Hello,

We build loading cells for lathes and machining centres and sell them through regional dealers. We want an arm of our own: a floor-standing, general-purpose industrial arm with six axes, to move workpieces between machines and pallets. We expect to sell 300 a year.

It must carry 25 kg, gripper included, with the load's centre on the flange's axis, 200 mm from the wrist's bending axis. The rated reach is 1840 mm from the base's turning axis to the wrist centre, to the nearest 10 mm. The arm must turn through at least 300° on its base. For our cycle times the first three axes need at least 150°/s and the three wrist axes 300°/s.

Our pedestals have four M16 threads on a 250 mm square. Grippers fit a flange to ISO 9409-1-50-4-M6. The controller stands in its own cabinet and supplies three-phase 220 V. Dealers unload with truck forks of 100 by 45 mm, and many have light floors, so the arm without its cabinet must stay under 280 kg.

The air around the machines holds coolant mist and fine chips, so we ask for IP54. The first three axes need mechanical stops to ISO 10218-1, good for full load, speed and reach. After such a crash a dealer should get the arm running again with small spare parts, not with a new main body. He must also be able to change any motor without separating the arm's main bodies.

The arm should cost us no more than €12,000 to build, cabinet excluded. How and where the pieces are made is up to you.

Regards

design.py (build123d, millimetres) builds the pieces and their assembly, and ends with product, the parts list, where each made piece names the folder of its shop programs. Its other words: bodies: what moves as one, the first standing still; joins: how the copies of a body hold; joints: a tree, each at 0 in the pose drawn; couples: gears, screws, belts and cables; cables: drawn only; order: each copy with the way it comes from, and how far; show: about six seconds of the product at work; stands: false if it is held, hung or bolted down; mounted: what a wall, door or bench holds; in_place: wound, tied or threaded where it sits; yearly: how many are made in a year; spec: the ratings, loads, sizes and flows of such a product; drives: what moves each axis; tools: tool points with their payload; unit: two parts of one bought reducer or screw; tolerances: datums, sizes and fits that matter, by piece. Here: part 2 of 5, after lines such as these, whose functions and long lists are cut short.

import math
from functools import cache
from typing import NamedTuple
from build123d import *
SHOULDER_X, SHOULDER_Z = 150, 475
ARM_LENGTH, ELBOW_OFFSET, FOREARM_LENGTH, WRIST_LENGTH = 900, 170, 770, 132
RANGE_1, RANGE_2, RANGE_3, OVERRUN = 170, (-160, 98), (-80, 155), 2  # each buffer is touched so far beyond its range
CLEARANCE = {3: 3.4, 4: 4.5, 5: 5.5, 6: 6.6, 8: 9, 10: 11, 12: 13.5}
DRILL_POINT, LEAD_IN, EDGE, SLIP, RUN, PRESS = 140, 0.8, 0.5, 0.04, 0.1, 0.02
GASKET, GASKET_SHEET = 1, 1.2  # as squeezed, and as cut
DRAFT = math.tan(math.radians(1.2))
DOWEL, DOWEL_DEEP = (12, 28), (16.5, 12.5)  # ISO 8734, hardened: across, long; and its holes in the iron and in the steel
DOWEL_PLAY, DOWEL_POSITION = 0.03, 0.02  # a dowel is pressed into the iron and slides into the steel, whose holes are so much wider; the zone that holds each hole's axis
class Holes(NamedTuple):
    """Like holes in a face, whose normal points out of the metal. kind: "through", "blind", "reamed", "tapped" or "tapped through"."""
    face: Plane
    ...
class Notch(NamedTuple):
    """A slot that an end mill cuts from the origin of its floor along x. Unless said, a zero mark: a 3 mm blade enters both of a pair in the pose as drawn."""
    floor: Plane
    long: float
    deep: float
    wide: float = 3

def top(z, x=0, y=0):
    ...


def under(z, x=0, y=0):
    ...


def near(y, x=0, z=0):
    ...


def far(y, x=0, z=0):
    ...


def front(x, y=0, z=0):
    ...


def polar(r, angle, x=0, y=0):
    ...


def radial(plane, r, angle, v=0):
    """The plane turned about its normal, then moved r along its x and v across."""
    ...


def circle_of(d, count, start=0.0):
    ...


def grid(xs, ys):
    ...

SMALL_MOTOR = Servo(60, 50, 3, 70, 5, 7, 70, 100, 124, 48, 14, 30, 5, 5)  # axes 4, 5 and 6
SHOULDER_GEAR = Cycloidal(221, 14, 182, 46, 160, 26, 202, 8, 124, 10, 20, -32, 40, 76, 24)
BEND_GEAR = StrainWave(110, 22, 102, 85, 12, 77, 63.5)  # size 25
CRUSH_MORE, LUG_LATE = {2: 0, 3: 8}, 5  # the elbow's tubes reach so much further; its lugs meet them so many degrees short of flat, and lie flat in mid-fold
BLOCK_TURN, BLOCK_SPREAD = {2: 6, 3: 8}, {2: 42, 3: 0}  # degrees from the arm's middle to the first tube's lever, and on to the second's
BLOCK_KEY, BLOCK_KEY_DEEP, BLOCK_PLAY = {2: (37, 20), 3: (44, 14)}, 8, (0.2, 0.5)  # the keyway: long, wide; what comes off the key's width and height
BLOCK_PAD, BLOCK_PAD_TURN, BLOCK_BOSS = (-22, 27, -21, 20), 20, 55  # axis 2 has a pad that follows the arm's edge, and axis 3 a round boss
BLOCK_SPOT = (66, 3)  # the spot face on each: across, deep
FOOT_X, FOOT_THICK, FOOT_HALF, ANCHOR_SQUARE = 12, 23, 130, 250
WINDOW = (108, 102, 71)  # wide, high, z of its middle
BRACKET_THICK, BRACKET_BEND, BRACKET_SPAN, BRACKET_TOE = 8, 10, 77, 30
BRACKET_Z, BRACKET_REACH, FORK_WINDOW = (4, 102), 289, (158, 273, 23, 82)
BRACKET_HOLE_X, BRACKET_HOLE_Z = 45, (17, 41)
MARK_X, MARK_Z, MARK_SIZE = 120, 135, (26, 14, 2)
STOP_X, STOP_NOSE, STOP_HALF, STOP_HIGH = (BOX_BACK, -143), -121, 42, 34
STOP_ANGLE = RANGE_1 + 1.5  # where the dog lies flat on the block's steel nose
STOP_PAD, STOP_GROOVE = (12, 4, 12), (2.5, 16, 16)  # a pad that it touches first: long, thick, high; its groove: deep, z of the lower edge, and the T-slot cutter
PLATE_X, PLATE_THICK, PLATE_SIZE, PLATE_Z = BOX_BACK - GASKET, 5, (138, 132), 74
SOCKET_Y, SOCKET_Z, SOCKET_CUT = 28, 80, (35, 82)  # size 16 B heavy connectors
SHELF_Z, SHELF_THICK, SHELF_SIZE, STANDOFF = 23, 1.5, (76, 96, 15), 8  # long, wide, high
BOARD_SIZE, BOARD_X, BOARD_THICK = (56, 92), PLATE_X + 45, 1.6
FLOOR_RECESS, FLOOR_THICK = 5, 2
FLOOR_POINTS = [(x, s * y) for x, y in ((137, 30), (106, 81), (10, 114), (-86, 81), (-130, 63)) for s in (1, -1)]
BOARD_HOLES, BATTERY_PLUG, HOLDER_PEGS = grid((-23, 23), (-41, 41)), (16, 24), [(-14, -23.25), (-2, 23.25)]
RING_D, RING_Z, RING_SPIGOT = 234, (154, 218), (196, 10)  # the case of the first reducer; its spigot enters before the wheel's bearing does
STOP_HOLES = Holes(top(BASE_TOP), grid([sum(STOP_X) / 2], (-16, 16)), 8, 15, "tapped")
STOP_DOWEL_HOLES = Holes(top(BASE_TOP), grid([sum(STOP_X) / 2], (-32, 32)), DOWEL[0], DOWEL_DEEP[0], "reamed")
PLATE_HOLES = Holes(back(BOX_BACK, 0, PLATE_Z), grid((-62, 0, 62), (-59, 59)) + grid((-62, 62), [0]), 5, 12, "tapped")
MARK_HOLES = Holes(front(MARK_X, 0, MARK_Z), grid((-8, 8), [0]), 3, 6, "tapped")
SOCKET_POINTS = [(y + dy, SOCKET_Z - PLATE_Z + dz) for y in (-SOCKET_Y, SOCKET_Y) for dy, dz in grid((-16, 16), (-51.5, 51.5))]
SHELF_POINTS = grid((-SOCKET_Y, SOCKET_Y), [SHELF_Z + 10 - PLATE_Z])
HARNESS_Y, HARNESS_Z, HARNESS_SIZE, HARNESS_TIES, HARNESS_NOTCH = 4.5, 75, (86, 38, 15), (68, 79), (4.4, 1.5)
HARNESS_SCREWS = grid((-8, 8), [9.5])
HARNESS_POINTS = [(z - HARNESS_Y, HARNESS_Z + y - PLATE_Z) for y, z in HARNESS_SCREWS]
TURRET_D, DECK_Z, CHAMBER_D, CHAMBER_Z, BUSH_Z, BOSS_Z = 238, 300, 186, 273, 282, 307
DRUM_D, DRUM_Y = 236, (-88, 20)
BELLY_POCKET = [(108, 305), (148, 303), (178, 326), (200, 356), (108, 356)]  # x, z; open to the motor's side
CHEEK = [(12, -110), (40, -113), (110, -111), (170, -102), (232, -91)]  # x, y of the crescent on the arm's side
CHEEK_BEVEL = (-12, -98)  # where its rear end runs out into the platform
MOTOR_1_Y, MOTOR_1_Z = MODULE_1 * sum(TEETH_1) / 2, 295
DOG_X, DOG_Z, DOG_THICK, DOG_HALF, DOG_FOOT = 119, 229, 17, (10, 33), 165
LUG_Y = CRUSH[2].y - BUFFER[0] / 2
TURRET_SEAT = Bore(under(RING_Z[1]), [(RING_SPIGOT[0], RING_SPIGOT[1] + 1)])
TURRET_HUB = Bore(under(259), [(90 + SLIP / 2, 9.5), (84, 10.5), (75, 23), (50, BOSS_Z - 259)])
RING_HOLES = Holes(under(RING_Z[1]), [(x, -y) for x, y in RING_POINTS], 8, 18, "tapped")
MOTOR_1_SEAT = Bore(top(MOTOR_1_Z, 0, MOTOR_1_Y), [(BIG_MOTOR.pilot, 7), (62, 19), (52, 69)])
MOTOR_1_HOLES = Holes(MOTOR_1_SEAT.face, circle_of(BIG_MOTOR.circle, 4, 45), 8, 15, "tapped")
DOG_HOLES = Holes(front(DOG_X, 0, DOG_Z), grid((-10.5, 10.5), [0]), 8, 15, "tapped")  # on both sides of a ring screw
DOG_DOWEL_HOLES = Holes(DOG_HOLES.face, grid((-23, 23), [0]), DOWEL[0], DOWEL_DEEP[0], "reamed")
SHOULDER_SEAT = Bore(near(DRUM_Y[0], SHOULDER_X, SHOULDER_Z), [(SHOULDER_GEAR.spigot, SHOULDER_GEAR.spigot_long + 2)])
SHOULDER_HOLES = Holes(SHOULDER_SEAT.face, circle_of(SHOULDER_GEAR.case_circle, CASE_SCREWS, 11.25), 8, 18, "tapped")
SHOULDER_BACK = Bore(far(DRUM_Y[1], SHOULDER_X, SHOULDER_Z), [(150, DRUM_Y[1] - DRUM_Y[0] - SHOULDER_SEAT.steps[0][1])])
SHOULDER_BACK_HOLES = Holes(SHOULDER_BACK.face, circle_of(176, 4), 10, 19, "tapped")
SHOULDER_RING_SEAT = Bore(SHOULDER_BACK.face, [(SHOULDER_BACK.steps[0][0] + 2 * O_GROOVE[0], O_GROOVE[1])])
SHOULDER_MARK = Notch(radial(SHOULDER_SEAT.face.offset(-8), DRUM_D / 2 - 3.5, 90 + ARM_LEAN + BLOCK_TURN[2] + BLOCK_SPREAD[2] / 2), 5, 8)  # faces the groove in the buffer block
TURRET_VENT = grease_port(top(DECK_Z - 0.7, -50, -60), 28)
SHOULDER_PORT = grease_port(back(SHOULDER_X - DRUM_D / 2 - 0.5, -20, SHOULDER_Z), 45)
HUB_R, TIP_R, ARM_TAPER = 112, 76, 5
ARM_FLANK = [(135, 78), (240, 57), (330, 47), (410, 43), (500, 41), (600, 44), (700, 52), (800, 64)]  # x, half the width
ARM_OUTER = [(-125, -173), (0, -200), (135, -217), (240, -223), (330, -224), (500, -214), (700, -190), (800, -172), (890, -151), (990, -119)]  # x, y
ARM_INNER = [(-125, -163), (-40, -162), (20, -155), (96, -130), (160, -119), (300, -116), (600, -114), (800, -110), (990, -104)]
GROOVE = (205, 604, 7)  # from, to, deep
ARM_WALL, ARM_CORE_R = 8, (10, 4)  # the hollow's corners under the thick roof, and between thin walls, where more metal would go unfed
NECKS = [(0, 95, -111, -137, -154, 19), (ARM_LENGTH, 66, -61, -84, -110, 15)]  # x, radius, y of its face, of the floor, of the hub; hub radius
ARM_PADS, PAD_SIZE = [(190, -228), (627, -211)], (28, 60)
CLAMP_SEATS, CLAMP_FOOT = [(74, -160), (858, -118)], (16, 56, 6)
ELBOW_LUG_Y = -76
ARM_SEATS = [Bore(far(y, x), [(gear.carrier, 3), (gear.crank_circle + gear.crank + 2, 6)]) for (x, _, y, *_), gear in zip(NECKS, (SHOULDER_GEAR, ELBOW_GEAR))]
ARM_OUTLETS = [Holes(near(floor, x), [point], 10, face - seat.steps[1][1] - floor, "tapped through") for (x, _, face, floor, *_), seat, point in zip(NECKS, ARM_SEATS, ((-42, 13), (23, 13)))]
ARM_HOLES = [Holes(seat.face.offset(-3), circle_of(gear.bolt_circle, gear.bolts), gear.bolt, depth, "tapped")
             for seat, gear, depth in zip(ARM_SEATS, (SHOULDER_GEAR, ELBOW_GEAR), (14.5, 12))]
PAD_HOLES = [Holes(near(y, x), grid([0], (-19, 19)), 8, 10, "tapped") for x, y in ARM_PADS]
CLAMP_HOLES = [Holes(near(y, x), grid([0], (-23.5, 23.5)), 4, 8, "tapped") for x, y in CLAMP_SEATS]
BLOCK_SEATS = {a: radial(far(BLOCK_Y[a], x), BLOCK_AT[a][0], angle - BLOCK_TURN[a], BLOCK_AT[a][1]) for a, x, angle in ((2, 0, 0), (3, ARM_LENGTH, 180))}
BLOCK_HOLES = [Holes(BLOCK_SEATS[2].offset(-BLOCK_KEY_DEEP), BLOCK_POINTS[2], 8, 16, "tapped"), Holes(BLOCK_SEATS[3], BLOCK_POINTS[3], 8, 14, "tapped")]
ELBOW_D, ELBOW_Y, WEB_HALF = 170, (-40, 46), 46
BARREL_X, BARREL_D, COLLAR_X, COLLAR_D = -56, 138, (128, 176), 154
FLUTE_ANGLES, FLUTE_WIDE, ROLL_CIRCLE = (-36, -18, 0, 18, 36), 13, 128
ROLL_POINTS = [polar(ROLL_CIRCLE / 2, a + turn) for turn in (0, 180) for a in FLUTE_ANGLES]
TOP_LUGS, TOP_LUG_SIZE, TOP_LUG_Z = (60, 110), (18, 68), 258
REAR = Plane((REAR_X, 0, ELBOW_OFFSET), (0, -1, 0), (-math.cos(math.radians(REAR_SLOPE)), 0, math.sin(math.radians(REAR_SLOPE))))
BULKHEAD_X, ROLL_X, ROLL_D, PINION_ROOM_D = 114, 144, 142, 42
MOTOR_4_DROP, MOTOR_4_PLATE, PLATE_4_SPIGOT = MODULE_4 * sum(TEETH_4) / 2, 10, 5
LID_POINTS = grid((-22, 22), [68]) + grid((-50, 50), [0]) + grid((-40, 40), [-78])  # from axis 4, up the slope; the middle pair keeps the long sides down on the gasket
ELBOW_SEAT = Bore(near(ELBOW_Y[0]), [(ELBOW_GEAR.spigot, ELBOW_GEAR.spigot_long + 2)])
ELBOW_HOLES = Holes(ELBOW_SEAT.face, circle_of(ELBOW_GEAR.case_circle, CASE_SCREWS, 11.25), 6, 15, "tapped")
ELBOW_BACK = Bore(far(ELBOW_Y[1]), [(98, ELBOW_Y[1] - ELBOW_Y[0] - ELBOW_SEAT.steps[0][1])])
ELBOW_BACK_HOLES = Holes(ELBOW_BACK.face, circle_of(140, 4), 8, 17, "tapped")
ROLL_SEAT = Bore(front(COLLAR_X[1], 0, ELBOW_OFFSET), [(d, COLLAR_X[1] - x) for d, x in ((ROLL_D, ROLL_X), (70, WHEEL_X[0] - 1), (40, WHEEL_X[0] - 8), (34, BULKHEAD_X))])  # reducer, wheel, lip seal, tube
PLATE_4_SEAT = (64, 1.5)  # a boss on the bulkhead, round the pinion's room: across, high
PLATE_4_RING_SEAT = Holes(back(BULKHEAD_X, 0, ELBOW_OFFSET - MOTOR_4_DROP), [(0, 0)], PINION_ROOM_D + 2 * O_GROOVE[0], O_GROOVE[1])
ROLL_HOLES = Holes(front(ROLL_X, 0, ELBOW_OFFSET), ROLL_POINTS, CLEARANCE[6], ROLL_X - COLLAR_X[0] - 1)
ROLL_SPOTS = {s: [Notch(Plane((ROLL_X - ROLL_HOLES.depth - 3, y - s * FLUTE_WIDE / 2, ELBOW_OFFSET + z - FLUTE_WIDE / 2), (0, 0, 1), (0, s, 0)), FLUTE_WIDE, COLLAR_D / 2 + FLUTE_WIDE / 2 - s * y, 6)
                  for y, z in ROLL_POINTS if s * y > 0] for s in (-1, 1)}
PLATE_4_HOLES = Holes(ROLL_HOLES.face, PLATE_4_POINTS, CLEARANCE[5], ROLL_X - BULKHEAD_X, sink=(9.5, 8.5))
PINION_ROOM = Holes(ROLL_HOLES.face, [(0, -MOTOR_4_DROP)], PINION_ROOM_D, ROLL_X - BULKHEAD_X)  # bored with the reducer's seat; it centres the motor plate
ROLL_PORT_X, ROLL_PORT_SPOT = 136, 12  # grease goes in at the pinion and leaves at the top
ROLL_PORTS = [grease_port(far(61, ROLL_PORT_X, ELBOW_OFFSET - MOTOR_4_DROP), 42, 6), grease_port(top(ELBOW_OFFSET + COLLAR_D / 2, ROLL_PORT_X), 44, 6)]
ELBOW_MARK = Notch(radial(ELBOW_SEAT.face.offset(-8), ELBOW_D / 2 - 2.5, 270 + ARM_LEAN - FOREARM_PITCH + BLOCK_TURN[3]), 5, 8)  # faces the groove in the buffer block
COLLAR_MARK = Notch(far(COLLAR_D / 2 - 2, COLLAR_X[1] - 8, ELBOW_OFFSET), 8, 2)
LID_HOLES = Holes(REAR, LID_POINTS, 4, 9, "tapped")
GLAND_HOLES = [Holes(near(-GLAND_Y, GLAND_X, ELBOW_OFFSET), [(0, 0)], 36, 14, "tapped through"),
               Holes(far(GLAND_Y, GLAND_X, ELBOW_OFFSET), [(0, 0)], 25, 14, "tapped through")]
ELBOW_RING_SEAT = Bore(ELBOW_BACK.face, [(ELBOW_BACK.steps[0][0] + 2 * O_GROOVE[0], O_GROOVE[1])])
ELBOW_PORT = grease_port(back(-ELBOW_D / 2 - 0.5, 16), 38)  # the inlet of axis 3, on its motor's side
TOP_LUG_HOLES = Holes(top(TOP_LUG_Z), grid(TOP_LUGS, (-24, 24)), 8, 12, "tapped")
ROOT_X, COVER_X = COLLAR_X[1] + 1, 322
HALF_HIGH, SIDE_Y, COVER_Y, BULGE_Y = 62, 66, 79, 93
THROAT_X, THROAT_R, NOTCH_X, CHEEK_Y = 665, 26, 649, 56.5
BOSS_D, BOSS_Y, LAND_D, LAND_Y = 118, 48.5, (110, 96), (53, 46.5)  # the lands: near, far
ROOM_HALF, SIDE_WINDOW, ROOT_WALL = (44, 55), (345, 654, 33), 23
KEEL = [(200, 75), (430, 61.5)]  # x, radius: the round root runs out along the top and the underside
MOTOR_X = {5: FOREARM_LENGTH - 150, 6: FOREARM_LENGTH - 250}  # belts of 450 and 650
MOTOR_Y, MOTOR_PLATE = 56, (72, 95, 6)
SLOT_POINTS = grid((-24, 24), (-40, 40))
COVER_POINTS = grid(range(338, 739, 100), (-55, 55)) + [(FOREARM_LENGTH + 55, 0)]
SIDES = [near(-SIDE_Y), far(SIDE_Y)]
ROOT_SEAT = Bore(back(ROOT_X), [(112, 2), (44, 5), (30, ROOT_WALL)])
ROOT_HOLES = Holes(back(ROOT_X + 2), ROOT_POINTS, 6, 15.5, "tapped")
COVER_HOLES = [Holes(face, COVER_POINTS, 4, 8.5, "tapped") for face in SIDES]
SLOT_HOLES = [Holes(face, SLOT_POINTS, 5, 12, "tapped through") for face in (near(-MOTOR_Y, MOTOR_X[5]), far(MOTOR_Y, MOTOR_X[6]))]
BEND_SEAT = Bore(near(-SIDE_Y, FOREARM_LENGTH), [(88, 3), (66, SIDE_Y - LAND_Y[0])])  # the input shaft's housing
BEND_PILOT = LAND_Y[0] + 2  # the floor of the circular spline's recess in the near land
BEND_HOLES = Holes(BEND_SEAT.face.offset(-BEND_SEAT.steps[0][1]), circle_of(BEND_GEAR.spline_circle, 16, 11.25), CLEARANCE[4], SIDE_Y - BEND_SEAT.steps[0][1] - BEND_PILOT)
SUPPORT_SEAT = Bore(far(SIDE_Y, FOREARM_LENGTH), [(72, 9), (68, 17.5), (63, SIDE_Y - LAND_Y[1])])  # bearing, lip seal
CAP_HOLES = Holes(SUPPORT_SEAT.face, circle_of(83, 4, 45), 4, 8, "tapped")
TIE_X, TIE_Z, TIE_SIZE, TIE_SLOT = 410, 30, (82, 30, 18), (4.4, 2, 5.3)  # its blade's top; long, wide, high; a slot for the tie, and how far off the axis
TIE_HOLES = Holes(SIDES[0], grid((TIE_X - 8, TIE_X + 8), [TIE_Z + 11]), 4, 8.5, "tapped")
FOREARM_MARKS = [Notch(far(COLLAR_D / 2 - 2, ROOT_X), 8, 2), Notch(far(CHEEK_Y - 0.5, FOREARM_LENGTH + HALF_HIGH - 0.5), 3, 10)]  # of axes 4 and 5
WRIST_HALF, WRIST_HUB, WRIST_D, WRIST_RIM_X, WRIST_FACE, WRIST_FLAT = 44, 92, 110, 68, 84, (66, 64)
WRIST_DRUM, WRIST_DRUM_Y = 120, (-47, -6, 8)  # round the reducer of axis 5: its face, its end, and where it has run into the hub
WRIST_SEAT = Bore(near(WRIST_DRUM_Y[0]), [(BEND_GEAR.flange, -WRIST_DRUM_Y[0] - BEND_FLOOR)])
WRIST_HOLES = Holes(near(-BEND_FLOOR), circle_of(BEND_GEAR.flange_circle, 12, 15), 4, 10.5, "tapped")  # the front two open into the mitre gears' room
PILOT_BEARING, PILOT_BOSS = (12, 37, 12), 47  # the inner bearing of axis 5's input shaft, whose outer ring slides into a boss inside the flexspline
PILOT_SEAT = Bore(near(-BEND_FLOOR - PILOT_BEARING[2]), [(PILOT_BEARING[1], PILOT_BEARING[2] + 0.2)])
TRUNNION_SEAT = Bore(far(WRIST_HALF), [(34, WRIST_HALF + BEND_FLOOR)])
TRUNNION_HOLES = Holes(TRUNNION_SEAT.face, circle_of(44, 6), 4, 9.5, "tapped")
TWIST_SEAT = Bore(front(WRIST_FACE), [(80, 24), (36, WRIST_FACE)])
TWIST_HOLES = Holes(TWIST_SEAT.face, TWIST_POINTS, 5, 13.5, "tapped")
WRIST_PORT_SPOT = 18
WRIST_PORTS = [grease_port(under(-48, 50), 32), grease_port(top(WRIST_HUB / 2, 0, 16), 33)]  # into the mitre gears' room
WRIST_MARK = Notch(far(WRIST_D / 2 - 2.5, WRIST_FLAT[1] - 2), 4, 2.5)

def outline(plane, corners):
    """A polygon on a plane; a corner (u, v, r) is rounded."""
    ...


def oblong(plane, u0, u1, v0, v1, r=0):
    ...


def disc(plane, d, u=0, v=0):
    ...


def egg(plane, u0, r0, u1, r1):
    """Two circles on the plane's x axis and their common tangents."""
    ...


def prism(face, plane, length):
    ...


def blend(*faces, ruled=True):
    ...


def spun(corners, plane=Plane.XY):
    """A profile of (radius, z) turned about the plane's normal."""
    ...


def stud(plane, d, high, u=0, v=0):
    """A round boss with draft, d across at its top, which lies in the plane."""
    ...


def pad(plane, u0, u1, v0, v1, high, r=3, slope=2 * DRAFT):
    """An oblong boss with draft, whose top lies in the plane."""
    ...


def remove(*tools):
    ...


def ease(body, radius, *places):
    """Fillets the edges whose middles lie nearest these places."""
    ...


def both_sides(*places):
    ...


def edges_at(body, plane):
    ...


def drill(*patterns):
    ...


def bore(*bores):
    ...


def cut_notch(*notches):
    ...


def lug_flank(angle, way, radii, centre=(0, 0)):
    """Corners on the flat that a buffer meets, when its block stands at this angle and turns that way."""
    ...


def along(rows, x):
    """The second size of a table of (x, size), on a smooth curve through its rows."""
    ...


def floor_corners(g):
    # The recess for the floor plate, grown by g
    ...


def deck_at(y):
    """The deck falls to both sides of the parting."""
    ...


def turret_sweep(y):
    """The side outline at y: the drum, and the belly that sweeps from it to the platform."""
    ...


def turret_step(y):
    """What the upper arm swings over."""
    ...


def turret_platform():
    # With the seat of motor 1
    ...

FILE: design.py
@cache
def turret_outside():
    side, platform = DRUM_Y[0], turret_platform()
    with BuildPart() as body:
        add(blend(*[turret_sweep(y) for y in (-120, 0, DRUM_Y[1])]))
        remove(blend(turret_step(side), turret_step(side - 40)))
        with BuildSketch(top(230)):  # the crescent's face
            with BuildLine():
                cheek = Spline(*CHEEK)
                Polyline(cheek @ 1, (280, CHEEK[-1][1]), (280, -130), (CHEEK_BEVEL[0], -130), CHEEK_BEVEL, cheek @ 0)
            make_face()
        extrude(amount=160, mode=Mode.SUBTRACT)
        add(platform)
        web = lambda y, g: outline(near(y), [(-104 + g, DECK_Z - 6), (70 - g, DECK_Z - 6), (70 - g, 440), (40 + g, 496 - g)])
        arch = blend(*[disc(near(y), 132 + 2 * DRAFT * abs(y), 18, 325) for y in (-9, 0, DRUM_Y[1] + 1)])
        add(blend(*[web(y, 1.3 * DRAFT * abs(y)) for y in (-8, 0, DRUM_Y[1])]) - arch)  # the rear web, with an arch for the harness
        # The buffers of axis 2 meet the two flanks of the lug under the drum
        axis, ahead, behind = (SHOULDER_X, SHOULDER_Z), 90 + RANGE_2[0] - OVERRUN + BLOCK_TURN[2], 90 + RANGE_2[1] + OVERRUN + BLOCK_TURN[2] + BLOCK_SPREAD[2]
        lug = lambda y, g: outline(near(y), [(102 - g, 326 - g), *lug_flank(ahead + g / 2, -1, (149.5 + g, 100), axis), *lug_flank(behind - g / 2, 1, (100, 138.5), axis)])
        add(blend(lug(side + 2, 0.7), lug(LUG_Y, 0)) - blend(*[disc(near(y), SHOULDER_GEAR.flange + d, *axis) for y, d in ((side + 3, 6), (LUG_Y - 1, 7.4))]))
        add(stud(top(BOSS_Z + 1), 74, BOSS_Z - DECK_Z + 5) & blend(*[oblong(near(y), -40, 40, 290, deck_at(y) + BOSS_Z - DECK_Z) for y in (-40, 0, 40)]))
        extrude(egg(Plane((0, 0, RING_Z[1]), (0, 1, 0), (0, 0, 1)), 60, 46, MOTOR_1_Y, 38), 60, dir=(0, 0, 1))  # the pinion's housing
        extrude(outline(top(RING_Z[1]), [(103, -38), (DOG_X + 1.6, -DOG_HALF[1]), (DOG_X + 2.3, 0), (DOG_X + 1.6, DOG_HALF[1]), (103, 38)]), 60, dir=(0, 0, 1))  # the dog's pad, and the rib over it
        extrude(outline(top(DOG_Z + 12), [(110, -15), (DOG_X + DOG_THICK + 2, -11, 3), (DOG_X + DOG_THICK + 2, 11, 3), (110, 15)]), 46, dir=(0, 0, 1))
        ease(body, 3, (84, -83, 257), (0, 37, 299), (0, -37, 299), (0, 146, 274), (142, -88, 326), (40, -8, 433), (176, -88, 344), (29, -112, 271), (113, 34, 261),
             (54, 102, 273), (-54, 102, 273), (-38, 112, 258), (38, 112, 258), (69, 88, 286), (-69, 88, 286), (-38, 113, 231), (38, 113, 231), (109, 20, 289))
    return body.part


@cache
def turret_room():
    # The gear chamber
    r = CHAMBER_D / 2
    return spun([(0, RING_Z[1]), (r, RING_Z[1]), (r, CHAMBER_Z, 6), (58, CHAMBER_Z, 3), (54, 259), (0, 259)])


def turret_pocket(y=DRUM_Y[1]):
    return blend(*[outline(near(v), [(x, z, 7) for x, z in BELLY_POCKET]) for v in (DRUM_Y[0] + 14, y)])


MOTOR_1_PAD, DOG_PAD_Z = (-80, 80, 38, 190), DOG_Z + 11.6


def make_turret():
    with BuildPart() as turret:
        add(turret_outside())
        remove(turret_room(), turret_pocket())
        remove(prism(oblong(front(DOG_X), -40, 40, RING_Z[1], DOG_PAD_Z), front(0), 5))
        remove(prism(oblong(top(MOTOR_1_Z), *MOTOR_1_PAD, 11), top(0), 6))
        bore(TURRET_SEAT, TURRET_HUB, MOTOR_1_SEAT, SHOULDER_SEAT, SHOULDER_BACK, SHOULDER_RING_SEAT)
        drill(RING_HOLES, MOTOR_1_HOLES, DOG_HOLES, DOG_DOWEL_HOLES, SHOULDER_HOLES, SHOULDER_BACK_HOLES, *TURRET_VENT, *SHOULDER_PORT)
        cut_notch(SHOULDER_MARK)
    return turret.part


# ================================================================ upper arm
def arm_plan(y, grow=0):
    """The waisted outline at y; it narrows toward the outer face."""
    g = grow + (y + 118) * math.tan(math.radians(ARM_TAPER))
    edges, ends = [], []
    for s in (1, -1):
        a, b = polar(HUB_R + g, s * 72), polar(TIP_R + g, s * 97, ARM_LENGTH)
        edges.append(Edge.make_spline([Vector(*p) for p in (a, *[(x, s * (w + g)) for x, w in ARM_FLANK], b)], [Vector(*polar(1, -s * 18)), Vector(*polar(1, s * 7))]))
        ends.append((a, b))
    edges += [Edge.make_three_point_arc(ends[0][0], (-HUB_R - g, 0), ends[1][0]), Edge.make_three_point_arc(ends[0][1], (ARM_LENGTH + TIP_R + g, 0), ends[1][1])]
    return near(y) * Face(Wire(edges))


def arm_half(x, y):
    return along([(33, 106.5), *ARM_FLANK, (890, 75.4)], x) + (y + 118) * math.tan(math.radians(ARM_TAPER))


def across_arm(x, y0, y1, half0, half1, r0, r1):
    return outline(front(x), [(y0, -half0, r0), (y1, -half1, r1), (y1, half1, r1), (y0, half0, r0)])


@cache
def arm_outside():
    with BuildPart() as body:
        add(blend(arm_plan(-98), arm_plan(-232)))
        with BuildSketch(top(-130)):  # the bow
            with BuildLine():
                outer, inner = Spline(*ARM_OUTER), Spline(*ARM_INNER)
                Line(outer @ 0, inner @ 0), Line(outer @ 1, inner @ 1)
            make_face()
        extrude(amount=260, mode=Mode.INTERSECT)
        fillet([e for face in body.faces().sort_by(SortBy.AREA)[-4:] if abs(face.normal_at().Y) > 0.9 for e in face.edges()], 5)
        x0, x1, deep = GROOVE
        sections = []
        for x, share in ((x0, -0.15), (x0 + 45, 0.4), (x0 + 110, 0.9), (400, 1), (480, 1), (x1 - 55, 1), (x1 - 25, 0.75), (x1, -0.2)):
            y = along(ARM_OUTER, x)
            half = arm_half(x, y) - 11
            sections.append(front(x) * Face(Wire([Edge.make_three_point_arc((y - 4, -half - 2), (y + deep * share, 0), (y - 4, half + 2)), Edge.make_line((y - 4, half + 2), (y - 4, -half - 2))])))
        remove(blend(*sections, ruled=False))
        for (x, r, face, *_), high in zip(NECKS, (56, 54)):
            add(stud(far(face, x), 2 * r - 2, high))
        for x, y in ARM_PADS:
            add(pad(near(y, x), -PAD_SIZE[0] / 2, PAD_SIZE[0] / 2, -PAD_SIZE[1] / 2, PAD_SIZE[1] / 2, 16, 4))
        add(pad(radial(BLOCK_SEATS[2].offset(BLOCK_SPOT[1]), 0, BLOCK_PAD_TURN), *BLOCK_PAD, 16, 8))
        add(stud(BLOCK_SEATS[3].offset(BLOCK_SPOT[1]), BLOCK_BOSS, 25))
        ease(body, 3, (-96, -163, 0), (833, -109, 0), (826, -109, -10),
             (176, -220, 0), (204, -222, 0), (190, -221, -30), (190, -221, 30), (613, -202, 0), (642, -198, 0), (627, -200, -30), (627, -200, 30))
    return body.part


@cache
def arm_hollow():
    # The way of the conduit from one recess to the other
    sections = []
    for x, roof in ((92, 8), (160, 14), (240, 15), (340, 15), (450, 15), (560, 15), (640, 12), (720, 8), (790, 7)):
        y0, y1 = along(ARM_OUTER, x) + roof, along(ARM_INNER, x) - ARM_WALL - 12 * (x in (92, 160))
        halves = [min(arm_half(x, y) - ARM_WALL, 48 if x < 200 else 40 if x > 700 else 99) for y in (y0, y1)]
        sections.append(across_arm(x, y0, y1, *halves, ARM_CORE_R[x > 700], ARM_CORE_R[1]))
    return blend(*sections, ruled=False)


@cache
def arm_recess(end):
    """The drop-shaped recess at the shoulder (0) or the elbow (1), less its hub, three ribs and the clamp's seat."""
    x, _, _, floor, hub, hub_r = NECKS[end]
    seat_x, seat_y = CLAMP_SEATS[end]
    with BuildPart() as recess:
        if end == 0:
            add(blend(egg(near(floor), 0, 84, 85, 28), egg(near(-232), 0, 99, 107, 38)))
            ribs = [(180, 98, -178), (60, 98, -204), (-60, 98, -204)]
        else:
            add(blend(disc(near(floor, x), 112), disc(near(-118, x), 123), disc(near(-200, x), 138)))
            add(blend(egg(near(-119), 800, 20, x - 6, 54), egg(near(-200), 760, 24, x - 6, 62)))
            ribs = [(0, 68, -124), (120, 68, -155), (-120, 68, -155)]
        remove(stud(near(hub, x), 2 * hub_r, floor - hub + 2))
        for angle, reach, y in ribs:
            blade = Plane((x, 0, 0), (*polar(1, angle)[:1], 0, polar(1, angle)[1]), (-polar(1, angle)[1], 0, polar(1, angle)[0]))
            up = blade.y_dir.Y
            remove(prism(outline(blade.offset(-4), [(r, v * up) for r, v in ((0, floor + 2), (reach + 6, floor + 2), (reach + 6, y), (reach - 8, y), (hub_r - 4, hub + 2), (0, hub + 2))]), blade, 8))
        remove(pad(near(seat_y, seat_x), -CLAMP_FOOT[0] / 2, CLAMP_FOOT[0] / 2, -CLAMP_FOOT[1] / 2, CLAMP_FOOT[1] / 2, floor - seat_y + 2))
        fillet([e for e in edges_at(recess, near(floor)) if end == 0 or (e @ 0.5).X > x - 25 and e.length > 12], 3)
    return recess.part


def block_key(plane, axis, play=0):
    long, wide = BLOCK_KEY[axis]
    return egg(plane, (wide - long) / 2, (wide - play) / 2, (long - wide) / 2, (wide - play) / 2)


def make_upper_arm():
    with BuildPart() as arm:
        add(arm_outside())
        remove(arm_hollow())
        remove(arm_recess(0), arm_recess(1))
        for axis, seat in BLOCK_SEATS.items():
            remove(prism(disc(seat, BLOCK_SPOT[0]), seat, BLOCK_SPOT[1] + 1), prism(block_key(seat, axis), seat, -BLOCK_KEY_DEEP))
        bore(*ARM_SEATS)
        drill(*ARM_HOLES, *ARM_OUTLETS, *PAD_HOLES, *CLAMP_HOLES, *BLOCK_HOLES)
    return arm.part

# ================================================================ elbow
def collar_section(x, deep, full):
    """Round above axis 4; below it so deep, and the fuller the further back, where the collar runs into the web."""
    r, k = COLLAR_D / 2, 0.5523
    quarter = lambda s, high, f: Edge.make_bezier((s * r, 0), (s * r, f * high), (s * f * r, high), (0, high))
    low = lambda s: Edge.make_bezier((s * r, 0), (s * r, -k * r), (s * full, -deep), (0, -deep))
    return front(x, 0, ELBOW_OFFSET) * Face(Wire([quarter(1, r, k), quarter(-1, r, k), low(1), low(-1)]))


def web_profile(y, grow=0):
    g = grow - DRAFT * abs(y)
    edges = [Edge.make_spline([Vector(x + g, z - g / 2) for x, z in ((150, 96), (124, 80), (104, 52), (92, 18), (80, -12))])]
    rest = [(80 + g, -12 - g / 2), (0, 0), (-81 - g, 20), (-62 - g, 86), (-62 - g, 160), (150 + g, 160), (150 + g, 96 - g / 2)]
    return near(y) * Face(Wire(edges + [Edge.make_line(p, q) for p, q in zip(rest, rest[1:])]))


@cache
def elbow_outside():
    r, axis = ELBOW_D / 2, front(0, 0, ELBOW_OFFSET)
    with BuildPart() as body:
        extrude(disc(axis.offset(BARREL_X), BARREL_D), COLLAR_X[0] + 1 - BARREL_X, dir=(1, 0, 0))
        for y, z in ROLL_POINTS:  # flutes, along which a driver reaches the screws of axis 4
            way = Plane((BARREL_X - 1, y, ELBOW_OFFSET + z), (0, math.copysign(1, y), 0), (1, 0, 0))
            remove(prism(egg(way, 0, FLUTE_WIDE / 2, 25, FLUTE_WIDE / 2 + 1), way, COLLAR_X[0] + 3 - BARREL_X))
        add(blend(*[collar_section(x, deep, full) for x, deep, full in ((COLLAR_X[1], 77, 42.5), (164, 78, 43), (146, 84, 46), (COLLAR_X[0], 98, 52))], ruled=False))
        add(blend(*[web_profile(y) for y in (-WEB_HALF, 0, WEB_HALF)]))
        remove(prism(disc(REAR, 300), REAR, 90))
        add(spun([(0, -ELBOW_Y[0]), (r - DRAFT * 40, -ELBOW_Y[0]), (r, 0), (r - DRAFT * ELBOW_Y[1], -ELBOW_Y[1]), (0, -ELBOW_Y[1])], near(0)))
        for x in TOP_LUGS:
            long, wide = TOP_LUG_SIZE
            add(pad(top(TOP_LUG_Z), x - long / 2, x + long / 2, -wide / 2, wide / 2, 32, 2))
        for holes in GLAND_HOLES:
            add(stud(holes.face, 52, 16))
        for s, face in ((1, near(-WEB_HALF + 4)), (-1, far(WEB_HALF - 4))):  # a sunk panel in each side of the web
            corners = lambda g: [(42 - g, s * (84 - g), 5), (92 + g, s * (58 - g), 5), (116 + g, s * (92 - g), 5), (116 + g, s * (116 + g), 5), (42 - g, s * (116 + g), 5)]
            remove(blend(outline(face, corners(0)), outline(face.offset(5), corners(4))))
        rib = lambda y, g: outline(near(y), [(102 - g, 36 + g), (119 - g, 67 - 2 * g), (96, 80 - g), (80, 48 + g)])
        add(blend(rib(-22, 0.6), rib(0, 0), rib(22, 0.6)))  # a pad on the web's front
        ease(body, 3, *both_sides((46, 46, 129), (48, 46, 135), (79, 42, 116), (105, 42, 76), (128, 19, 84), (128, 46, 105), (138, 46, 98), (138, 37, 91), (42, 42, 99), (66, 42, 71)),
             (85, 23, -1), (85, -20, -1), *[(x + s * TOP_LUG_SIZE[0] / 2, 0, ELBOW_OFFSET + BARREL_D / 2) for x in TOP_LUGS for s in (1, -1)])
        down, up = 270 + BLOCK_TURN[3] - RANGE_3[0] + OVERRUN + LUG_LATE, 270 + BLOCK_TURN[3] - RANGE_3[1] - OVERRUN - LUG_LATE  # the buffers of axis 3 meet these two lugs
        lug = lambda y, g: outline(near(y), [*lug_flank(down - g, 1, (78 - g, 109 + g)), polar(113 + g, 39 + g), polar(83.5 - g, 41 + g)])
        add(blend(lug(ELBOW_LUG_Y, 0), lug(0, 2)))
        lug = lambda y, g: outline(near(y), [*lug_flank(up + g, -1, (112 + g, 78 - g)), (12 + g, 84 - g), (12 + g, 114 + g)])
        add(blend(lug(ELBOW_LUG_Y, 0), lug(-WEB_HALF + 4, 0.9)))
        ease(body, 3, (86, -WEB_HALF, 36), (-16, -WEB_HALF, 98))  # the roots of their flanks
    return body.part


def elbow_room(stock=0):
    # The room for motor 4 and the cables
    half, (seat_d, seat_high) = [(35, -81, 8), (35, -38, 6), (45, -26, 6), (45, 22, 20), (22, 51, 20)], PLATE_4_SEAT
    with BuildPart() as room:
        extrude(outline(front(BARREL_X - 14, 0, ELBOW_OFFSET), half + [(-y, z, r) for y, z, r in half[::-1]]), BULKHEAD_X + seat_high - BARREL_X + 14, dir=(1, 0, 0))
        extrude(disc(front(BULKHEAD_X - stock, 0, ELBOW_OFFSET - MOTOR_4_DROP), seat_d), 2 * seat_high + stock, dir=(1, 0, 0), mode=Mode.SUBTRACT)
    return room.part


ELBOW_SPOT, GLAND_SPOT = 161, (66, 44)


def make_elbow():
    with BuildPart() as elbow:
        add(elbow_outside())
        remove(elbow_room())
        remove(prism(disc(ELBOW_SEAT.face, ELBOW_SPOT), ELBOW_SEAT.face, 8))
        for holes, d in zip(GLAND_HOLES, GLAND_SPOT):
            remove(prism(disc(holes.face, d), holes.face, 20))
        inlet, seat = ROLL_PORTS[0][0].face, PLATE_4_RING_SEAT
        remove(prism(disc(inlet, ROLL_PORT_SPOT), inlet, 12), prism(disc(seat.face, seat.d), seat.face, -seat.depth))
        cut_notch(*ROLL_SPOTS[-1], *ROLL_SPOTS[1], ELBOW_MARK, COLLAR_MARK)
        bore(ELBOW_SEAT, ELBOW_BACK, ELBOW_RING_SEAT, ROLL_SEAT)
        drill(ELBOW_HOLES, ELBOW_BACK_HOLES, ROLL_HOLES, PLATE_4_HOLES, PINION_ROOM, LID_HOLES, *GLAND_HOLES, TOP_LUG_HOLES, *ELBOW_PORT, *ROLL_PORTS[0], *ROLL_PORTS[1])
    return elbow.part


LID_DEEP, LID_WALL, LID_SEAT, LID_MOUTH = 14, 4, 5, (31, -90, 56, 13)  # the mouth: half its width, from, to, corner


def lid_corners(g):
    half = [(45 + g, -99 - g, 8), (45 + g, -46, 8), (56 + g, -18, 20), (54 + g, 30, 20), (30, 75 + g, 16)]
    return half + [(-y, z, r) for y, z, r in half[::-1]]


@cache
def lid_outside():
    """z = 0 is its joint face, and y points up the elbow."""
    with BuildPart() as body:
        add(blend(outline(top(0), lid_corners(0)), outline(top(LID_SEAT), lid_corners(-0.2))))
        dome = lambda z, half, low, high, r: oblong(top(z), -half, half, low, high, r)
        add(blend(dome(LID_SEAT - 1, 35, -94, 60, 16), dome(LID_DEEP - 3, 31, -90, 54, 15), dome(LID_DEEP, 26, -84, 46, 12)))
        ease(body, 2, (34, -17, LID_SEAT))
    return body.part


def lid_room():
    dome = lambda z, half, low, high, r: oblong(top(z), -half, half, low, high, r)
    with BuildPart() as room:
        add(blend(dome(0, *LID_MOUTH), dome(LID_DEEP - LID_WALL, 26, -84, 48, 11)))
        fillet(edges_at(room, top(LID_DEEP - LID_WALL)), 3)
    return room.part


LID_SCREW_HOLES = Holes(top(LID_SEAT + 6), LID_POINTS, CLEARANCE[4], LID_SEAT + 6, sink=(8, 6.5))


def make_elbow_lid():
    with BuildPart() as lid:
        add(lid_outside())
        remove(lid_room())
        drill(LID_SCREW_HOLES)
    return lid.part


# ================================================================ forearm
def root_section(x, share, wall=0):
    """The round root (share 0) on its way to the box (share 1), whose corners are the covers' round edges."""
    r, half_y, half_z, corner = COLLAR_D / 2 - wall, COVER_Y - wall, HALF_HIGH - wall, COVER_Y - SIDE_Y
    box = [(half_y, 0), (half_y, half_z - corner), polar(corner, 45, half_y - corner, half_z - corner), (half_y - corner, half_z), (0, half_z)]
    quarter = [tuple(a + (b - a) * share for a, b in zip(polar(r, angle), p)) for angle, p in zip((0, 24, 40, 56, 90), box)]
    ring = quarter + [(-y, z) for y, z in quarter[-2::-1]]
    ring += [(y, -z) for y, z in ring[-2:0:-1]]
    arc = lambda p, m, q: Edge.make_line(p, q) if share == 1 and (abs(p[0] - q[0]) < 1e-6 or abs(p[1] - q[1]) < 1e-6) else Edge.make_three_point_arc(p, m, q)
    return front(x) * Face(Wire([arc(ring[k], ring[(k + 1) % 16], ring[(k + 2) % 16]) for k in range(1, 16, 2)]))


def forearm_side(plane, g=0, x0=COVER_X):
    """The outline of the side faces and covers, grown by g."""
    h = HALF_HIGH + g
    corners = [(FOREARM_LENGTH, h), (x0, h), (x0, -h), (FOREARM_LENGTH, -h)]
    return plane * Face(Wire([*[Edge.make_line(p, q) for p, q in zip(corners, corners[1:])], Edge.make_three_point_arc(corners[-1], (FOREARM_LENGTH + h, 0), corners[0])]))


def keel(wall=0):
    return blend(*[disc(front(x), 2 * (r - wall)) for x, r in KEEL]) & prism(oblong(front(ROOT_X), -40, 40, -80, 80), front(0), FOREARM_LENGTH)


@cache
def forearm_outside():
    """Without the gap of its fork."""
    with BuildPart() as body:
        stations = [(ROOT_X + (COVER_X - ROOT_X) * k / 6, share) for k, share in enumerate((0, 0.04, 0.22, 0.52, 0.8, 0.96, 1))]
        add(blend(*[root_section(x, share) for x, share in stations], ruled=False))
        extrude(forearm_side(near(SIDE_Y)), 2 * SIDE_Y, dir=(0, -1, 0))
        add(keel())
    return body.part


CHEEKS = [far(-CHEEK_Y, FOREARM_LENGTH), near(CHEEK_Y, FOREARM_LENGTH)]  # their inner faces
LANDS = [face.offset(CHEEK_Y - y) for face, y in zip(CHEEKS, LAND_Y)]


@cache
def forearm_gap():
    """The room in which the wrist swings. Each cheek has a land round axis 5 and a spine behind it; the far one has a boss, and the near one leaves room for the wrist's drum."""
    high = HALF_HIGH + 2
    with BuildPart() as gap:
        slot = lambda z, x: outline(top(z), [(x, -CHEEK_Y, THROAT_R), (FOREARM_LENGTH + 70, -CHEEK_Y), (FOREARM_LENGTH + 70, CHEEK_Y), (x, CHEEK_Y, THROAT_R)])
        add(blend(slot(-high, NOTCH_X - 1), slot(-42, THROAT_X - 2), slot(-26, THROAT_X), slot(26, THROAT_X), slot(42, THROAT_X - 2), slot(high, NOTCH_X - 1)))
        bosses = [face.offset(CHEEK_Y - BOSS_Y) for face in CHEEKS]
        for boss, land, d, end in zip(bosses, LANDS, LAND_D, (-WRIST_DRUM / 2 - 7, -BOSS_D / 4)):
            remove(stud(land, d, 11), pad(boss, THROAT_X - FOREARM_LENGTH - 5, end, -20, 20, 12, 2, 0.2))
        remove(stud(bosses[1], BOSS_D, 12))
    return gap.part


@cache
def forearm_room():
    # The room for the wrist motors, and a window in each side
    (half_y, half_z), (x0, x1, half) = ROOM_HALF, SIDE_WINDOW
    start = ROOT_X + ROOT_WALL
    with BuildPart() as room:
        stations = [(start + (COVER_X - 9 - start) * k / 4, share) for k, share in enumerate((0.03, 0.2, 0.55, 0.87, 0.99))]
        add(blend(*[root_section(x, share, 8) for x, share in stations], ruled=False))
        extrude(oblong(front(COVER_X - 12), -half_y, half_y, -half_z, half_z, 12), THROAT_X - COVER_X + 12, dir=(1, 0, 0))
        add(keel(HALF_HIGH - half_z))
        remove(prism(outline(near(60), [(THROAT_X - 8, -34), (THROAT_X - 8, 34), (NOTCH_X - 8, 62), (700, 62), (700, -62), (NOTCH_X - 8, -62)]), near(0), 120))
        extrude(oblong(near(SIDE_Y), x0, x1, -half, half, 4), 2 * SIDE_Y, dir=(0, -1, 0))
    return room.part


def plate_seat(axis):
    """The pocket in which the plate of motor 5 or 6 slides: x from, x to, half its height."""
    return MOTOR_X[axis] - MOTOR_PLATE[0] / 2 - 5, MOTOR_X[axis] + MOTOR_PLATE[0] / 2 + 3, MOTOR_PLATE[1] / 2 + 0.5


def make_forearm():
    with BuildPart() as forearm:
        add(forearm_outside())
        remove(forearm_gap())
        remove(forearm_room())
        for axis, face in zip((5, 6), SIDES):
            x0, x1, half = plate_seat(axis)
            remove(prism(oblong(face, x0, x1, -half, half, 6), face, MOTOR_Y - SIDE_Y))
        bore(ROOT_SEAT, BEND_SEAT, SUPPORT_SEAT)
        remove(prism(disc(LANDS[0], BEND_GEAR.spline), LANDS[0], LAND_Y[0] - BEND_PILOT))
        drill(ROOT_HOLES, *COVER_HOLES, *SLOT_HOLES, BEND_HOLES, CAP_HOLES, TIE_HOLES)
        cut_notch(*FOREARM_MARKS)
    return forearm.part


# A side cover: z = 0 is its joint face, and x is the forearm's.
COVER_THICK, COVER_BULGE, COVER_WALL = COVER_Y - SIDE_Y - GASKET, BULGE_Y - SIDE_Y - GASKET, 4.2
COVER_SCREW_HOLES = Holes(top(4), COVER_POINTS, CLEARANCE[4], 4)
COVER_NOTCHES = [Notch(radial(top(COVER_SCREW_HOLES.depth, x, y), 0, math.copysign(90, y) if y else 0), 12, COVER_THICK, 8) for x, y in COVER_POINTS]  # for the screws' heads, open to the edge


def cover_slot(z, x0, half):
    return egg(top(z), x0 + half, half, FOREARM_LENGTH, half + 0.01)


@cache
def cover_outside():
    with BuildPart() as body:
        extrude(forearm_side(top(0), 0, COVER_X + EDGE), COVER_THICK, dir=(0, 0, 1))
        fillet(body.faces().sort_by(Axis.Z)[-1].edges().sort_by(Axis.X)[1:], COVER_THICK - 1)
        extrude(outline(near(70), [(COVER_X, 0), (COVER_X + EDGE, 0), (COVER_X + EDGE + DRAFT * 20, 20), (COVER_X, 20)]), 140, dir=(0, -1, 0), mode=Mode.SUBTRACT)
        add(blend(cover_slot(COVER_THICK - 0.5, 380, 49), cover_slot(COVER_THICK + 4, 425, 43), cover_slot(COVER_BULGE - 4, 455, 38), cover_slot(COVER_BULGE - 0.8, 476, 33), cover_slot(COVER_BULGE, 492, 26), ruled=False))
    return body.part


@cache
def cover_room():
    with BuildPart() as room:
        add(blend(forearm_side(top(0), -13, COVER_X + 12), forearm_side(top(COVER_THICK - COVER_WALL), -14, COVER_X + 13)))
        fillet(edges_at(room, top(COVER_THICK - COVER_WALL)), 2)
        add(blend(cover_slot(COVER_THICK - COVER_WALL - 1, 420, 43), cover_slot(COVER_BULGE - 7, 470, 34), cover_slot(COVER_BULGE - COVER_WALL, 490, 28)))
    return room.part


def make_side_cover():
    with BuildPart() as cover:
        add(cover_outside())
        remove(cover_room())
        cut_notch(*COVER_NOTCHES)
        drill(COVER_SCREW_HOLES)
    return cover.part


# ================================================================ wrist
@cache
def wrist_outside():
    with BuildPart() as body:
        add(spun([(0, 2), (42, 2), (47, 30), (WRIST_D / 2, WRIST_RIM_X), (WRIST_D / 2, WRIST_FACE), (0, WRIST_FACE)], front(0)))
        r, drum, (face, end, foot) = WRIST_HUB / 2, WRIST_DRUM / 2, WRIST_DRUM_Y
        add(spun([(0, face), (drum, face), (drum, end, 5), (r, foot, 3), (r - 1, WRIST_HALF), (0, WRIST_HALF)], far(0)))
    return body.part


def make_wrist_body():
    with BuildPart() as wrist:
        add(wrist_outside())
        for face, r in zip((WRIST_SEAT.face, TRUNNION_SEAT.face), WRIST_FLAT):  # flats that pass between the cheeks
            remove(prism(disc(face, 2 * r), face, 15))
        bore(WRIST_SEAT)
        extrude(disc(PILOT_SEAT.face, PILOT_BOSS), PILOT_BEARING[2], dir=(0, 1, 0))
        bore(PILOT_SEAT, TRUNNION_SEAT, TWIST_SEAT)
        remove(prism(disc(WRIST_PORTS[0][0].face, WRIST_PORT_SPOT), WRIST_PORTS[0][0].face, 5))
        drill(WRIST_HOLES, TRUNNION_HOLES, TWIST_HOLES, *WRIST_PORTS[0], *WRIST_PORTS[1])
        cut_notch(WRIST_MARK)
    return wrist.part


# ================================================================ sheet and plate
def bracket_leg():
    """x, z of the leg that is screwed to the base, from the foot's middle."""
    (z0, z1), toe = BRACKET_Z, BRACKET_TOE
    return [(toe, z0, 5), (toe, 42, 10), (toe + 18, z1, 5)]


@cache
def make_right_bracket():
    t, r, (z0, z1) = BRACKET_THICK, BRACKET_BEND, BRACKET_Z
    x, y = BRACKET_SPAN, -FOOT_HALF - BRACKET_THICK
    with BuildPart() as bracket:
        section = [(BRACKET_TOE, y + t), (BRACKET_TOE, y), (x, y, r), (x, -BRACKET_REACH), (x + t, -BRACKET_REACH), (x + t, y + t, r + t)]
        extrude(outline(top(z0), section), z1 - z0, dir=(0, 0, 1))
        extrude(outline(near(-100), bracket_leg() + [(100, z1), (100, z0)]), 200, dir=(0, -1, 0), mode=Mode.INTERSECT)
        extrude(outline(front(0), [(-100, z0), (-100, z1), (-BRACKET_REACH, z1, 20), (-BRACKET_REACH, z0, 20)]), 100, dir=(1, 0, 0), mode=Mode.INTERSECT)
        y0, y1, low, high = FORK_WINDOW
        extrude(oblong(front(0), -y1, -y0, low, high, 6), 100, dir=(1, 0, 0), mode=Mode.SUBTRACT)
        drill(Holes(near(y), grid([BRACKET_HOLE_X], BRACKET_HOLE_Z), CLEARANCE[10], t))
    return bracket.part


def make_left_bracket():
    with BuildPart() as bracket:
        add(make_right_bracket())
        mirror(about=Plane.XZ, mode=Mode.REPLACE)
    return bracket.part


PLATE_TAPPED = Holes(top(PLATE_THICK), SOCKET_POINTS + SHELF_POINTS + HARNESS_POINTS, 4, PLATE_THICK, "tapped through")


def make_connector_plate():
    with BuildPart() as plate:
        with BuildSketch():
            RectangleRounded(*PLATE_SIZE, 5)
            with Locations(*[(y, SOCKET_Z - PLATE_Z) for y in (-SOCKET_Y, SOCKET_Y)]):
                RectangleRounded(*SOCKET_CUT, 2, mode=Mode.SUBTRACT)
            with Locations(*PLATE_HOLES.points):
                Circle(CLEARANCE[5] / 2, mode=Mode.SUBTRACT)
        extrude(amount=PLATE_THICK)
        drill(PLATE_TAPPED)
    return plate.part


def make_plate_gasket():
    # Seals the connector plate
    with BuildPart() as gasket:
        with BuildSketch():
            RectangleRounded(*PLATE_SIZE, 5)
            with Locations((0, WINDOW[2] - PLATE_Z)):
                RectangleRounded(*WINDOW[:2], 8, mode=Mode.SUBTRACT)
            with Locations(*PLATE_HOLES.points):
                Circle(CLEARANCE[5] / 2, mode=Mode.SUBTRACT)
        extrude(amount=GASKET_SHEET)
    return gasket.part


def make_lid_gasket():
    # Seals the elbow's lid
    half, low, high, r = LID_MOUTH
    with BuildPart() as gasket:
        with BuildSketch():
            add(outline(top(0), lid_corners(0)))
            add(oblong(top(0), -half, half, low, high, r), mode=Mode.SUBTRACT)
            with Locations(*LID_POINTS):
                Circle(CLEARANCE[4] / 2, mode=Mode.SUBTRACT)
        extrude(amount=GASKET_SHEET)
    return gasket.part


def make_floor_plate():
    # Shuts the base from below
    with BuildPart() as plate:
        with BuildSketch():
            add(outline(top(0), floor_corners(-0.6)))
            with Locations(*FLOOR_POINTS):
                Circle(CLEARANCE[4] / 2, mode=Mode.SUBTRACT)
        extrude(amount=FLOOR_THICK)
    return plate.part


SHELF_BEND, STANDOFF_HOLE = 1.5, 4.2


def make_battery_shelf():
    # x = 0 is the face that lies on the connector plate, z = 0 its underside
    (long, wide, high), t = SHELF_SIZE, SHELF_THICK
    with BuildPart() as shelf:
        extrude(outline(near(wide / 2), [(0, 0, SHELF_BEND + t), (long, 0), (long, t), (t, t, SHELF_BEND), (t, high), (0, high)]), wide, dir=(0, -1, 0))
        drill(Holes(front(t, 0, PLATE_Z - SHELF_Z), SHELF_POINTS, CLEARANCE[4], t), Holes(top(t, BOARD_X - PLATE_X), BOARD_HOLES, STANDOFF_HOLE, t))
    return shelf.part


HARNESS_NOTCHES = [(x - HARNESS_NOTCH[0] / 2, x + HARNESS_NOTCH[0] / 2, *sorted((s * (HARNESS_SIZE[1] / 2 - HARNESS_NOTCH[1]), s * (HARNESS_SIZE[1] / 2 + 1)))) for x in HARNESS_TIES for s in (1, -1)]


def make_harness_bracket():
    # x = 0 is the face that lies on the connector plate
    (long, wide, high), t = HARNESS_SIZE, SHELF_THICK
    with BuildPart() as bracket:
        extrude(outline(near(wide / 2), [(0, 0, SHELF_BEND + t), (long, 0), (long, t), (t, t, SHELF_BEND), (t, high), (0, high)]), wide, dir=(0, -1, 0))
        remove(*[prism(oblong(top(0), *notch), top(0), t) for notch in HARNESS_NOTCHES])
        drill(Holes(front(t), HARNESS_SCREWS, CLEARANCE[4], t))
    return bracket.part


TIE_SLOTS = [(SIDE_Y + s * TIE_SLOT[2] - TIE_SLOT[1] / 2, SIDE_Y + s * TIE_SLOT[2] + TIE_SLOT[1] / 2, -TIE_SLOT[0] / 2, TIE_SLOT[0] / 2) for s in (1, -1)]
TIE_SCREWS = [(TIE_X - x, z - TIE_Z + SHELF_THICK) for x, z in TIE_HOLES.points]


def make_tie_bracket():
    # x = 0 is the face that lies on the forearm's side, z = 0 the blade's underside
    (long, wide, high), t = TIE_SIZE, SHELF_THICK
    with BuildPart() as bracket:
        extrude(outline(near(wide / 2), [(-t, 0, SHELF_BEND + t), (long, 0), (long, t), (0, t, SHELF_BEND), (0, high), (-t, high)]), wide, dir=(0, -1, 0))
        remove(*[prism(oblong(top(0), *slot), top(0), t) for slot in TIE_SLOTS])
        drill(Holes(front(0), TIE_SCREWS, CLEARANCE[4], t))
    return bracket.part


def make_battery_board():
    # Keeps the six encoders' turn counts while the cabinet is off
    with BuildPart() as board:
        with BuildSketch():
            Rectangle(*BOARD_SIZE)
            with Locations(*BOARD_HOLES):
                Circle(3.2 / 2, mode=Mode.SUBTRACT)
            with Locations(*HOLDER_PEGS):
                Circle(2.6 / 2, mode=Mode.SUBTRACT)
        extrude(amount=BOARD_THICK)
    return board.part


TICK = (0.15, 10, 0.3)  # wide, long, deep


def make_zero_mark():
    with BuildPart() as mark:
        with BuildSketch():
            RectangleRounded(*MARK_SIZE[:2], 1.5)
            with Locations(*MARK_HOLES.points):
                Circle(CLEARANCE[3] / 2, mode=Mode.SUBTRACT)
        extrude(amount=MARK_SIZE[2])
        with BuildSketch(top(MARK_SIZE[2])):
            Rectangle(*TICK[:2])
        extrude(amount=-TICK[2], mode=Mode.SUBTRACT)
    return mark.part


SMALL_MOTOR_POINTS = circle_of(SMALL_MOTOR.circle, 4, 45)
MOTOR_PLATE_HOLES, SLOT_TRAVEL = Holes(top(MOTOR_PLATE[2]), SMALL_MOTOR_POINTS, 5, MOTOR_PLATE[2], "tapped through"), 5

def make_motor_plate():
    # Its slots tension the belt
    with BuildPart() as plate:
        with BuildSketch():
            RectangleRounded(*MOTOR_PLATE[:2], 7)
            Circle((SMALL_MOTOR.pilot + 0.3) / 2, mode=Mode.SUBTRACT)
            with Locations(*SLOT_POINTS):
                SlotCenterToCenter(SLOT_TRAVEL, CLEARANCE[5], mode=Mode.SUBTRACT)
        extrude(amount=MOTOR_PLATE[2])
        drill(MOTOR_PLATE_HOLES)
    return plate.part


BEARING_CAP = (94, 67, 2)  # outside, inside, thick


def make_bearing_cap():
    with BuildPart() as cap:
        with BuildSketch():
            Circle(BEARING_CAP[0] / 2)
            Circle(BEARING_CAP[1] / 2, mode=Mode.SUBTRACT)
            with Locations(*CAP_HOLES.points):
                Circle(CLEARANCE[4] / 2, mode=Mode.SUBTRACT)
        extrude(amount=BEARING_CAP[2])
    return cap.part


GASKET_EDGES = [(-0.5, COVER_X + EDGE), (-12, COVER_X + 11)]  # outside and inside: grown by, and x of the rear end


def make_cover_gasket():
    with BuildPart() as gasket:
        with BuildSketch():
            add(forearm_side(top(0), *GASKET_EDGES[0]))
            add(forearm_side(top(0), *GASKET_EDGES[1]), mode=Mode.SUBTRACT)
            with Locations(*COVER_POINTS):
                Circle(CLEARANCE[4] / 2, mode=Mode.SUBTRACT)
        extrude(amount=GASKET_SHEET)
    return gasket.part


# ================================================================ milled pieces
STOP_SCREW_HOLES = Holes(top(STOP_HIGH), STOP_HOLES.points, CLEARANCE[8], STOP_HIGH, sink=(14, 12))
STOP_BLOCK_DOWELS = STOP_DOWEL_HOLES._replace(face=under(0), d=DOWEL[0] + DOWEL_PLAY, depth=DOWEL_DEEP[1])
along_nose = lambda r, off: [radial(top(STOP_GROOVE[1]), r, s * STOP_ANGLE, s * (DOG_HALF[0] + STOP_GROOVE[0] - off)) for s in (1, -1)]  # so far off the floor of each groove
STOP_FLANKS = along_nose(2 - STOP_NOSE, STOP_PAD[1] / 2)
STOP_GROOVES = [Notch(floor, STOP_PAD[0] + 12, STOP_PAD[2], STOP_GROOVE[2]) for floor in along_nose(-10 - STOP_NOSE, STOP_GROOVE[2] / 2)]
NOSE_HALF = lambda x: (-x * math.sin(math.radians(STOP_ANGLE)) - DOG_HALF[0]) / -math.cos(math.radians(STOP_ANGLE))
STOP_SIDE = [(STOP_NOSE, NOSE_HALF(STOP_NOSE), 0.5), (STOP_X[1], NOSE_HALF(STOP_X[1]), 5.5), (STOP_X[1], STOP_HALF, 2), (STOP_X[0], STOP_HALF, 2)]
STOP_CORNERS = STOP_SIDE + [(x, -y, r) for x, y, r in STOP_SIDE[::-1]]
DOG_SCREW_HOLES = Holes(top(DOG_THICK), DOG_HOLES.points, CLEARANCE[8], DOG_THICK)
DOG_DOWELS = DOG_DOWEL_HOLES._replace(face=under(0), d=DOWEL[0] + DOWEL_PLAY, depth=DOWEL_DEEP[1])
DOG_MARK = Notch(radial(top(DOG_THICK - 1), 14, -90), DOG_Z - DOG_FOOT - 12, 1)  # it is sighted against the tick on the base
DOG_CORNERS = [(DOG_HALF[1], 11, 2), (-DOG_HALF[1], 11, 2), (-DOG_HALF[1], -11, 2), (-DOG_HALF[0], -11, 8), (-DOG_HALF[0], DOG_FOOT - DOG_Z, 2),
               (DOG_HALF[0], DOG_FOOT - DOG_Z, 2), (DOG_HALF[0], -11, 8), (DOG_HALF[1], -11, 2)]
PLATE_4_CORNERS = [(-32, -79, 8), (32, -79, 8), (32, -37, 9), (43, -25, 6), (43, 22, 20), (21, 48, 20), (-21, 48, 20), (-43, 22, 20), (-43, -25, 6), (-32, -37, 9)]
